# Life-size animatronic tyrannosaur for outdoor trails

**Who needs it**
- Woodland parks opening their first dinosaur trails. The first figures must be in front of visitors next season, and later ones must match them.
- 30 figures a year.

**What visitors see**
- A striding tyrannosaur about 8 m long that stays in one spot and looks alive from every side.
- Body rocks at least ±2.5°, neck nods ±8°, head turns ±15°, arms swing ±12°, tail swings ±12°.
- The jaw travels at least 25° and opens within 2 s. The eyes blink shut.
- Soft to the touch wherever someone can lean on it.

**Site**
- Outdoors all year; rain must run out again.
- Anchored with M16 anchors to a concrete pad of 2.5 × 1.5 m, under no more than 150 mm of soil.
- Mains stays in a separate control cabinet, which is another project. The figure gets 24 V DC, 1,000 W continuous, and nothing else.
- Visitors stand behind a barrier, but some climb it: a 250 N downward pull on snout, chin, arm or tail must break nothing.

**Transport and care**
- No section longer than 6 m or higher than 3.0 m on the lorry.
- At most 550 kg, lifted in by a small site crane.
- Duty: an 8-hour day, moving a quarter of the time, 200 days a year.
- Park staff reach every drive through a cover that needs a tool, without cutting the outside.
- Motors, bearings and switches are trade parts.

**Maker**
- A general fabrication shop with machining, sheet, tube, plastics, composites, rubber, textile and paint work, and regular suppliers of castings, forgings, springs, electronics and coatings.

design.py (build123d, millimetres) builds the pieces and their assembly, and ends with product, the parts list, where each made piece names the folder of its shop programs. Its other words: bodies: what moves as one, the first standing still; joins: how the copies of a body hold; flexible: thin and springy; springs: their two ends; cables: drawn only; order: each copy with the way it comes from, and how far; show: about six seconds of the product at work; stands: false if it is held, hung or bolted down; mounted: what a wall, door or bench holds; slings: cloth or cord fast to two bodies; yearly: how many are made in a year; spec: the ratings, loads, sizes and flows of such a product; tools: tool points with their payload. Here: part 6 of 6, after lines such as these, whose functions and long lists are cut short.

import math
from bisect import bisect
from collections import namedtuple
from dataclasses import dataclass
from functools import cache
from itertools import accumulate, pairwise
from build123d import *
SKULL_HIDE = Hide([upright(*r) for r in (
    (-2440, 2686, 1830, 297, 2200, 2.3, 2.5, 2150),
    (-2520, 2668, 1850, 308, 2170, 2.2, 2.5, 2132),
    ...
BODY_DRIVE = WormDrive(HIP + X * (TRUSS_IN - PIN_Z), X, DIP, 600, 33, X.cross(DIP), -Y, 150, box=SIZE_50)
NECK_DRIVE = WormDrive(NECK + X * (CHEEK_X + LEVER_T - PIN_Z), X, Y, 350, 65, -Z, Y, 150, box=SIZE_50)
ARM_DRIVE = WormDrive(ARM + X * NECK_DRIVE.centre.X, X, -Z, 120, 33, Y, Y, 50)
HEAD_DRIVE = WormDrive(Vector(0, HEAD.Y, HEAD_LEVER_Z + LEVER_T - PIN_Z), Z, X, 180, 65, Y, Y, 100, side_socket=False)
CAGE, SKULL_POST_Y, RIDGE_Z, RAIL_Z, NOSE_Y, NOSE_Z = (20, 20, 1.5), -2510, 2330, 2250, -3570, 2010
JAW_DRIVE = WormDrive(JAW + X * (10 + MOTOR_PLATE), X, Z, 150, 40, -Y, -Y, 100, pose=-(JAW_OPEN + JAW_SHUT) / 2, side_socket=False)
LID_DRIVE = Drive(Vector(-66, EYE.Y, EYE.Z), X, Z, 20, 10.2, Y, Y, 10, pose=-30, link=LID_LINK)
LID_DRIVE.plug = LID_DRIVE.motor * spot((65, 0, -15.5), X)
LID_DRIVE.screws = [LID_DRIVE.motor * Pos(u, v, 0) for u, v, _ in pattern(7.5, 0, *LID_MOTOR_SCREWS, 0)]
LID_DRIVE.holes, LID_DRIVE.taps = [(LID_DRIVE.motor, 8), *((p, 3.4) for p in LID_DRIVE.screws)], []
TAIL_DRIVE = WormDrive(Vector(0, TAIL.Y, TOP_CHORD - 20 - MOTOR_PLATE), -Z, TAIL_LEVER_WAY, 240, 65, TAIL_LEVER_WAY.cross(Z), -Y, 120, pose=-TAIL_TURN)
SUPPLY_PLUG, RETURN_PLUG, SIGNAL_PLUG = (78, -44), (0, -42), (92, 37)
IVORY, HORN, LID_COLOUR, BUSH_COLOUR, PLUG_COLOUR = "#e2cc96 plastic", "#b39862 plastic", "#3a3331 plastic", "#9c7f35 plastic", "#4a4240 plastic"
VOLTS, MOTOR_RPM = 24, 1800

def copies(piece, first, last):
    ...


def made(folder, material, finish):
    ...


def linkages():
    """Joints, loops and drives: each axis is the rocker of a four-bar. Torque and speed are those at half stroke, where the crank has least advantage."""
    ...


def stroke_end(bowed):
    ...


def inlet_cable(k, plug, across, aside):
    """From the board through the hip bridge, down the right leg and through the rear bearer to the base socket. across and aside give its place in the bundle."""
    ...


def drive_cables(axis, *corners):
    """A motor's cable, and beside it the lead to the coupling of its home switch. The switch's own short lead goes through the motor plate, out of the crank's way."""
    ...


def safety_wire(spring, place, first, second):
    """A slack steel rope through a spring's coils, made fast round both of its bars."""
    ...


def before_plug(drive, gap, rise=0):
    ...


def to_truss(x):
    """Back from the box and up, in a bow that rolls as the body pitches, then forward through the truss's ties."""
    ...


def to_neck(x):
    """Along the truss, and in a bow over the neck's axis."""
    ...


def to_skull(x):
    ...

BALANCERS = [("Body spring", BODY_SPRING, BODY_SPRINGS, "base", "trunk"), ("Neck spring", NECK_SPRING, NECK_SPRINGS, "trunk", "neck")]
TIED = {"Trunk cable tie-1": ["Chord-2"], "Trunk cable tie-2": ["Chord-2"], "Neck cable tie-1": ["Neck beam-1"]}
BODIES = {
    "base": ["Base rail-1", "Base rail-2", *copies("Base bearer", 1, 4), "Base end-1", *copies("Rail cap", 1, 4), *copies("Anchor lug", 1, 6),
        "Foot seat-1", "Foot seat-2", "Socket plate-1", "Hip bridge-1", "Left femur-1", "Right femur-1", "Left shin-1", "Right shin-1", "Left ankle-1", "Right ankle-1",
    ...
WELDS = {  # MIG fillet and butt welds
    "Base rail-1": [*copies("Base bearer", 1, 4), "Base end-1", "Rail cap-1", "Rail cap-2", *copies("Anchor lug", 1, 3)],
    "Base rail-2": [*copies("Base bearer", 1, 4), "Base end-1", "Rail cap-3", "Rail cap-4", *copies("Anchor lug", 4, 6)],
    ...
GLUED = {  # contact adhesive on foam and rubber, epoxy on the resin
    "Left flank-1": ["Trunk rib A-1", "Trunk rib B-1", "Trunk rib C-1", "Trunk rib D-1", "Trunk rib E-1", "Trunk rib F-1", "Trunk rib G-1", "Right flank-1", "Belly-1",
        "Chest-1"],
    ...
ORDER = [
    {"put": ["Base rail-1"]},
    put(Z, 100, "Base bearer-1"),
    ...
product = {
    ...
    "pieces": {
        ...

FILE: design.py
        "Foot claw": made("foot_claw", "resin", HORN),
    },
    "bodies": BODIES,
    "joins": [[a, b, kind] for kind, pairs in (("weld", WELDS), ("glue", GLUED), ("tie", TIED)) for a, others in pairs.items() for b in others],
    **linkages(),
    "tools": [{"on": "Nose cross-1", "at": [0, SKULL_HIDE.rows[-1].y0, NOSE_Z], "payload_kg": 0}],  # the snout, which carries nothing
    # The weight's moment is 2070 N m about the hips and 630 about the neck. From reared to bowed the body's springs give 1750 to 2500 and the neck's 450 to 780,
    # so the drives carry 420 and 160 at most. The wire is chrome-silicon; the hooks see 690 to 1020 and 470 to 860 MPa.
    "springs": [{"copy": f"{name}-{k}", "from": [first, p.position], "to": [second, (p * Pos(0, 0, spring["fitted_length"])).position]}
                for name, spring, places, first, second in BALANCERS for k, p in enumerate(places, 1)],
    "slings": [*([web, "head", "jaw"] for web in ("Cheek web-1", "Right cheek web-1", "Throat web-1")), ["Shoulder gaiter-1", "neck", "trunk"], ["Nape gaiter-1", "head", "neck"],
               ["Tail gaiter-1", "trunk", "tail"], ["Left hip gaiter-1", "trunk", "base"], ["Right hip gaiter-1", "trunk", "base"]],

    # The control box stands apart, with the mains inlet, a 30 mA residual-current breaker, the controller, seven low-side, current-limited motor drivers,
    # the infrared sensor and the speaker. Its latching stop button drops the contactor of the motor rail. The worms hold the pose: there are no brakes.
    # The motors turn one way only. Visitors stand behind a barrier, out of reach of jaw, arms and tail; the box is locked off before a hatch is unscrewed.
    # Motor rail: 24 V, 36 A with every motor at its rating. Each driver limits its motor to twice that, which gives the peak torque: 71 A in all, for two seconds at most.
    # The motors start 0.1 s apart, on a ramp. The rail has a slow 50 A fuse in the box, four contacts of the base socket and four cores of the supply cable (5 x 4 mm2).
    # Each core has a contact of its own in the board's latching Mega-Fit plug J1: poles 2, 3, 5 and 6 carry the rail, and pole 1 the fifth core, 0 V.
    # Switch rail: 24 V, 0.1 A, fused at 0.5 A in the box, through the signal cable (10 x 0.25 mm2), which takes the seven home signals to the controller's inputs.
    # An earth core in the box's lead bonds the frame through the socket's shell and the metal inlet box. The three inlet cables are of burial grade.
    # Each motor has a fuse on the board, a core of the return cable (7 x 2.5 mm2) to its driver, a cable of 2 x 1.5 mm2, and a lead of 3 x 0.14 mm2 to its home switch:
    #   arms 50 W, 2.6 A, peak 5.2, F1 7.5 A, gland 1       neck 150 W, 7.8 A, peak 15.6, F2 20 A, gland 2      head 100 W, 5.2 A, peak 10.4, F3 15 A, gland 3
    #   jaw 100 W, 5.2 A, peak 10.4, F4 15 A, gland 4       eyelids 10 W, 0.6 A, peak 1.2, F5 2 A, gland 5 (its home switch is the gearmotor's park switch, shut with the eyes open)
    #   tail 120 W, 6.3 A, peak 12.6, F6 15 A, gland 6      body 150 W, 7.8 A, peak 15.6, F7 20 A, gland 7
    "cables": [
        inlet_cable(0, SUPPLY_PLUG, 8, -2),
        inlet_cable(1, RETURN_PLUG, -8, -2),
        inlet_cable(2, SIGNAL_PLUG, 0, 9),
        *drive_cables("arm", *to_truss(-22), ("trunk", (-22, -985, 1927)), ("trunk", (-60, -985, 1780)), ("trunk", before_plug(ARM_DRIVE, 90, 90)), ("trunk", before_plug(ARM_DRIVE, 90))),
        *drive_cables("neck", *to_truss(-36), ("trunk", (-36, -860, 1927)), ("trunk", (-60, -1050, 2020)), ("trunk", before_plug(NECK_DRIVE, 90, 180)), ("trunk", before_plug(NECK_DRIVE, 90))),
        *drive_cables("head", *to_neck(-50)[:-1], ("neck", (-50, -1720, 2090)), ("neck", before_plug(HEAD_DRIVE, 150))),
        *drive_cables("jaw", *to_neck(-64), *to_skull(-64), ("head", before_plug(JAW_DRIVE, 70, 120)), ("head", before_plug(JAW_DRIVE, 70))),
        *drive_cables("eyelid", *to_neck(-78), *to_skull(-78), ("head", before_plug(LID_DRIVE, 110))),
        *drive_cables("tail", ("base", (-62, -190, 1722)), ("base", (-62, -190, 2060)), ("trunk", (-62, 120, 2060)), ("trunk", (-62, 120, before_plug(TAIL_DRIVE, 90).Z)), ("trunk", before_plug(TAIL_DRIVE, 90))),
        *drive_cables("body", ("base", (-110, -745, 1650)), ("base", before_plug(BODY_DRIVE, 70))),
        *(safety_wire(spring, p, first, second) for _, spring, places, first, second in BALANCERS for p in places),
    ],
    "order": ORDER,
    "show": [
        {"move": stroke_end(bowed=True), "seconds": 2.2},
        {"move": {"eyelids": 60}, "seconds": 0.5},
        {"move": {"eyelids": 0}, "seconds": 0.5},
        {"move": stroke_end(bowed=False), "seconds": 4.2},
    ],
    "stands": False,
    "mounted": copies("Anchor lug", 1, 6),
    "spec": {
        "grams": 420000, "volts": VOLTS, "watts": 1000,
        "loads": [{"on": copy, "newtons": 250, "way": [0, 0, -1]} for copy in ("Nose cross-1", "Chin bar-1", "Left arm core-1", "Tail spine D-1")],  # a hand's pull
    },
}
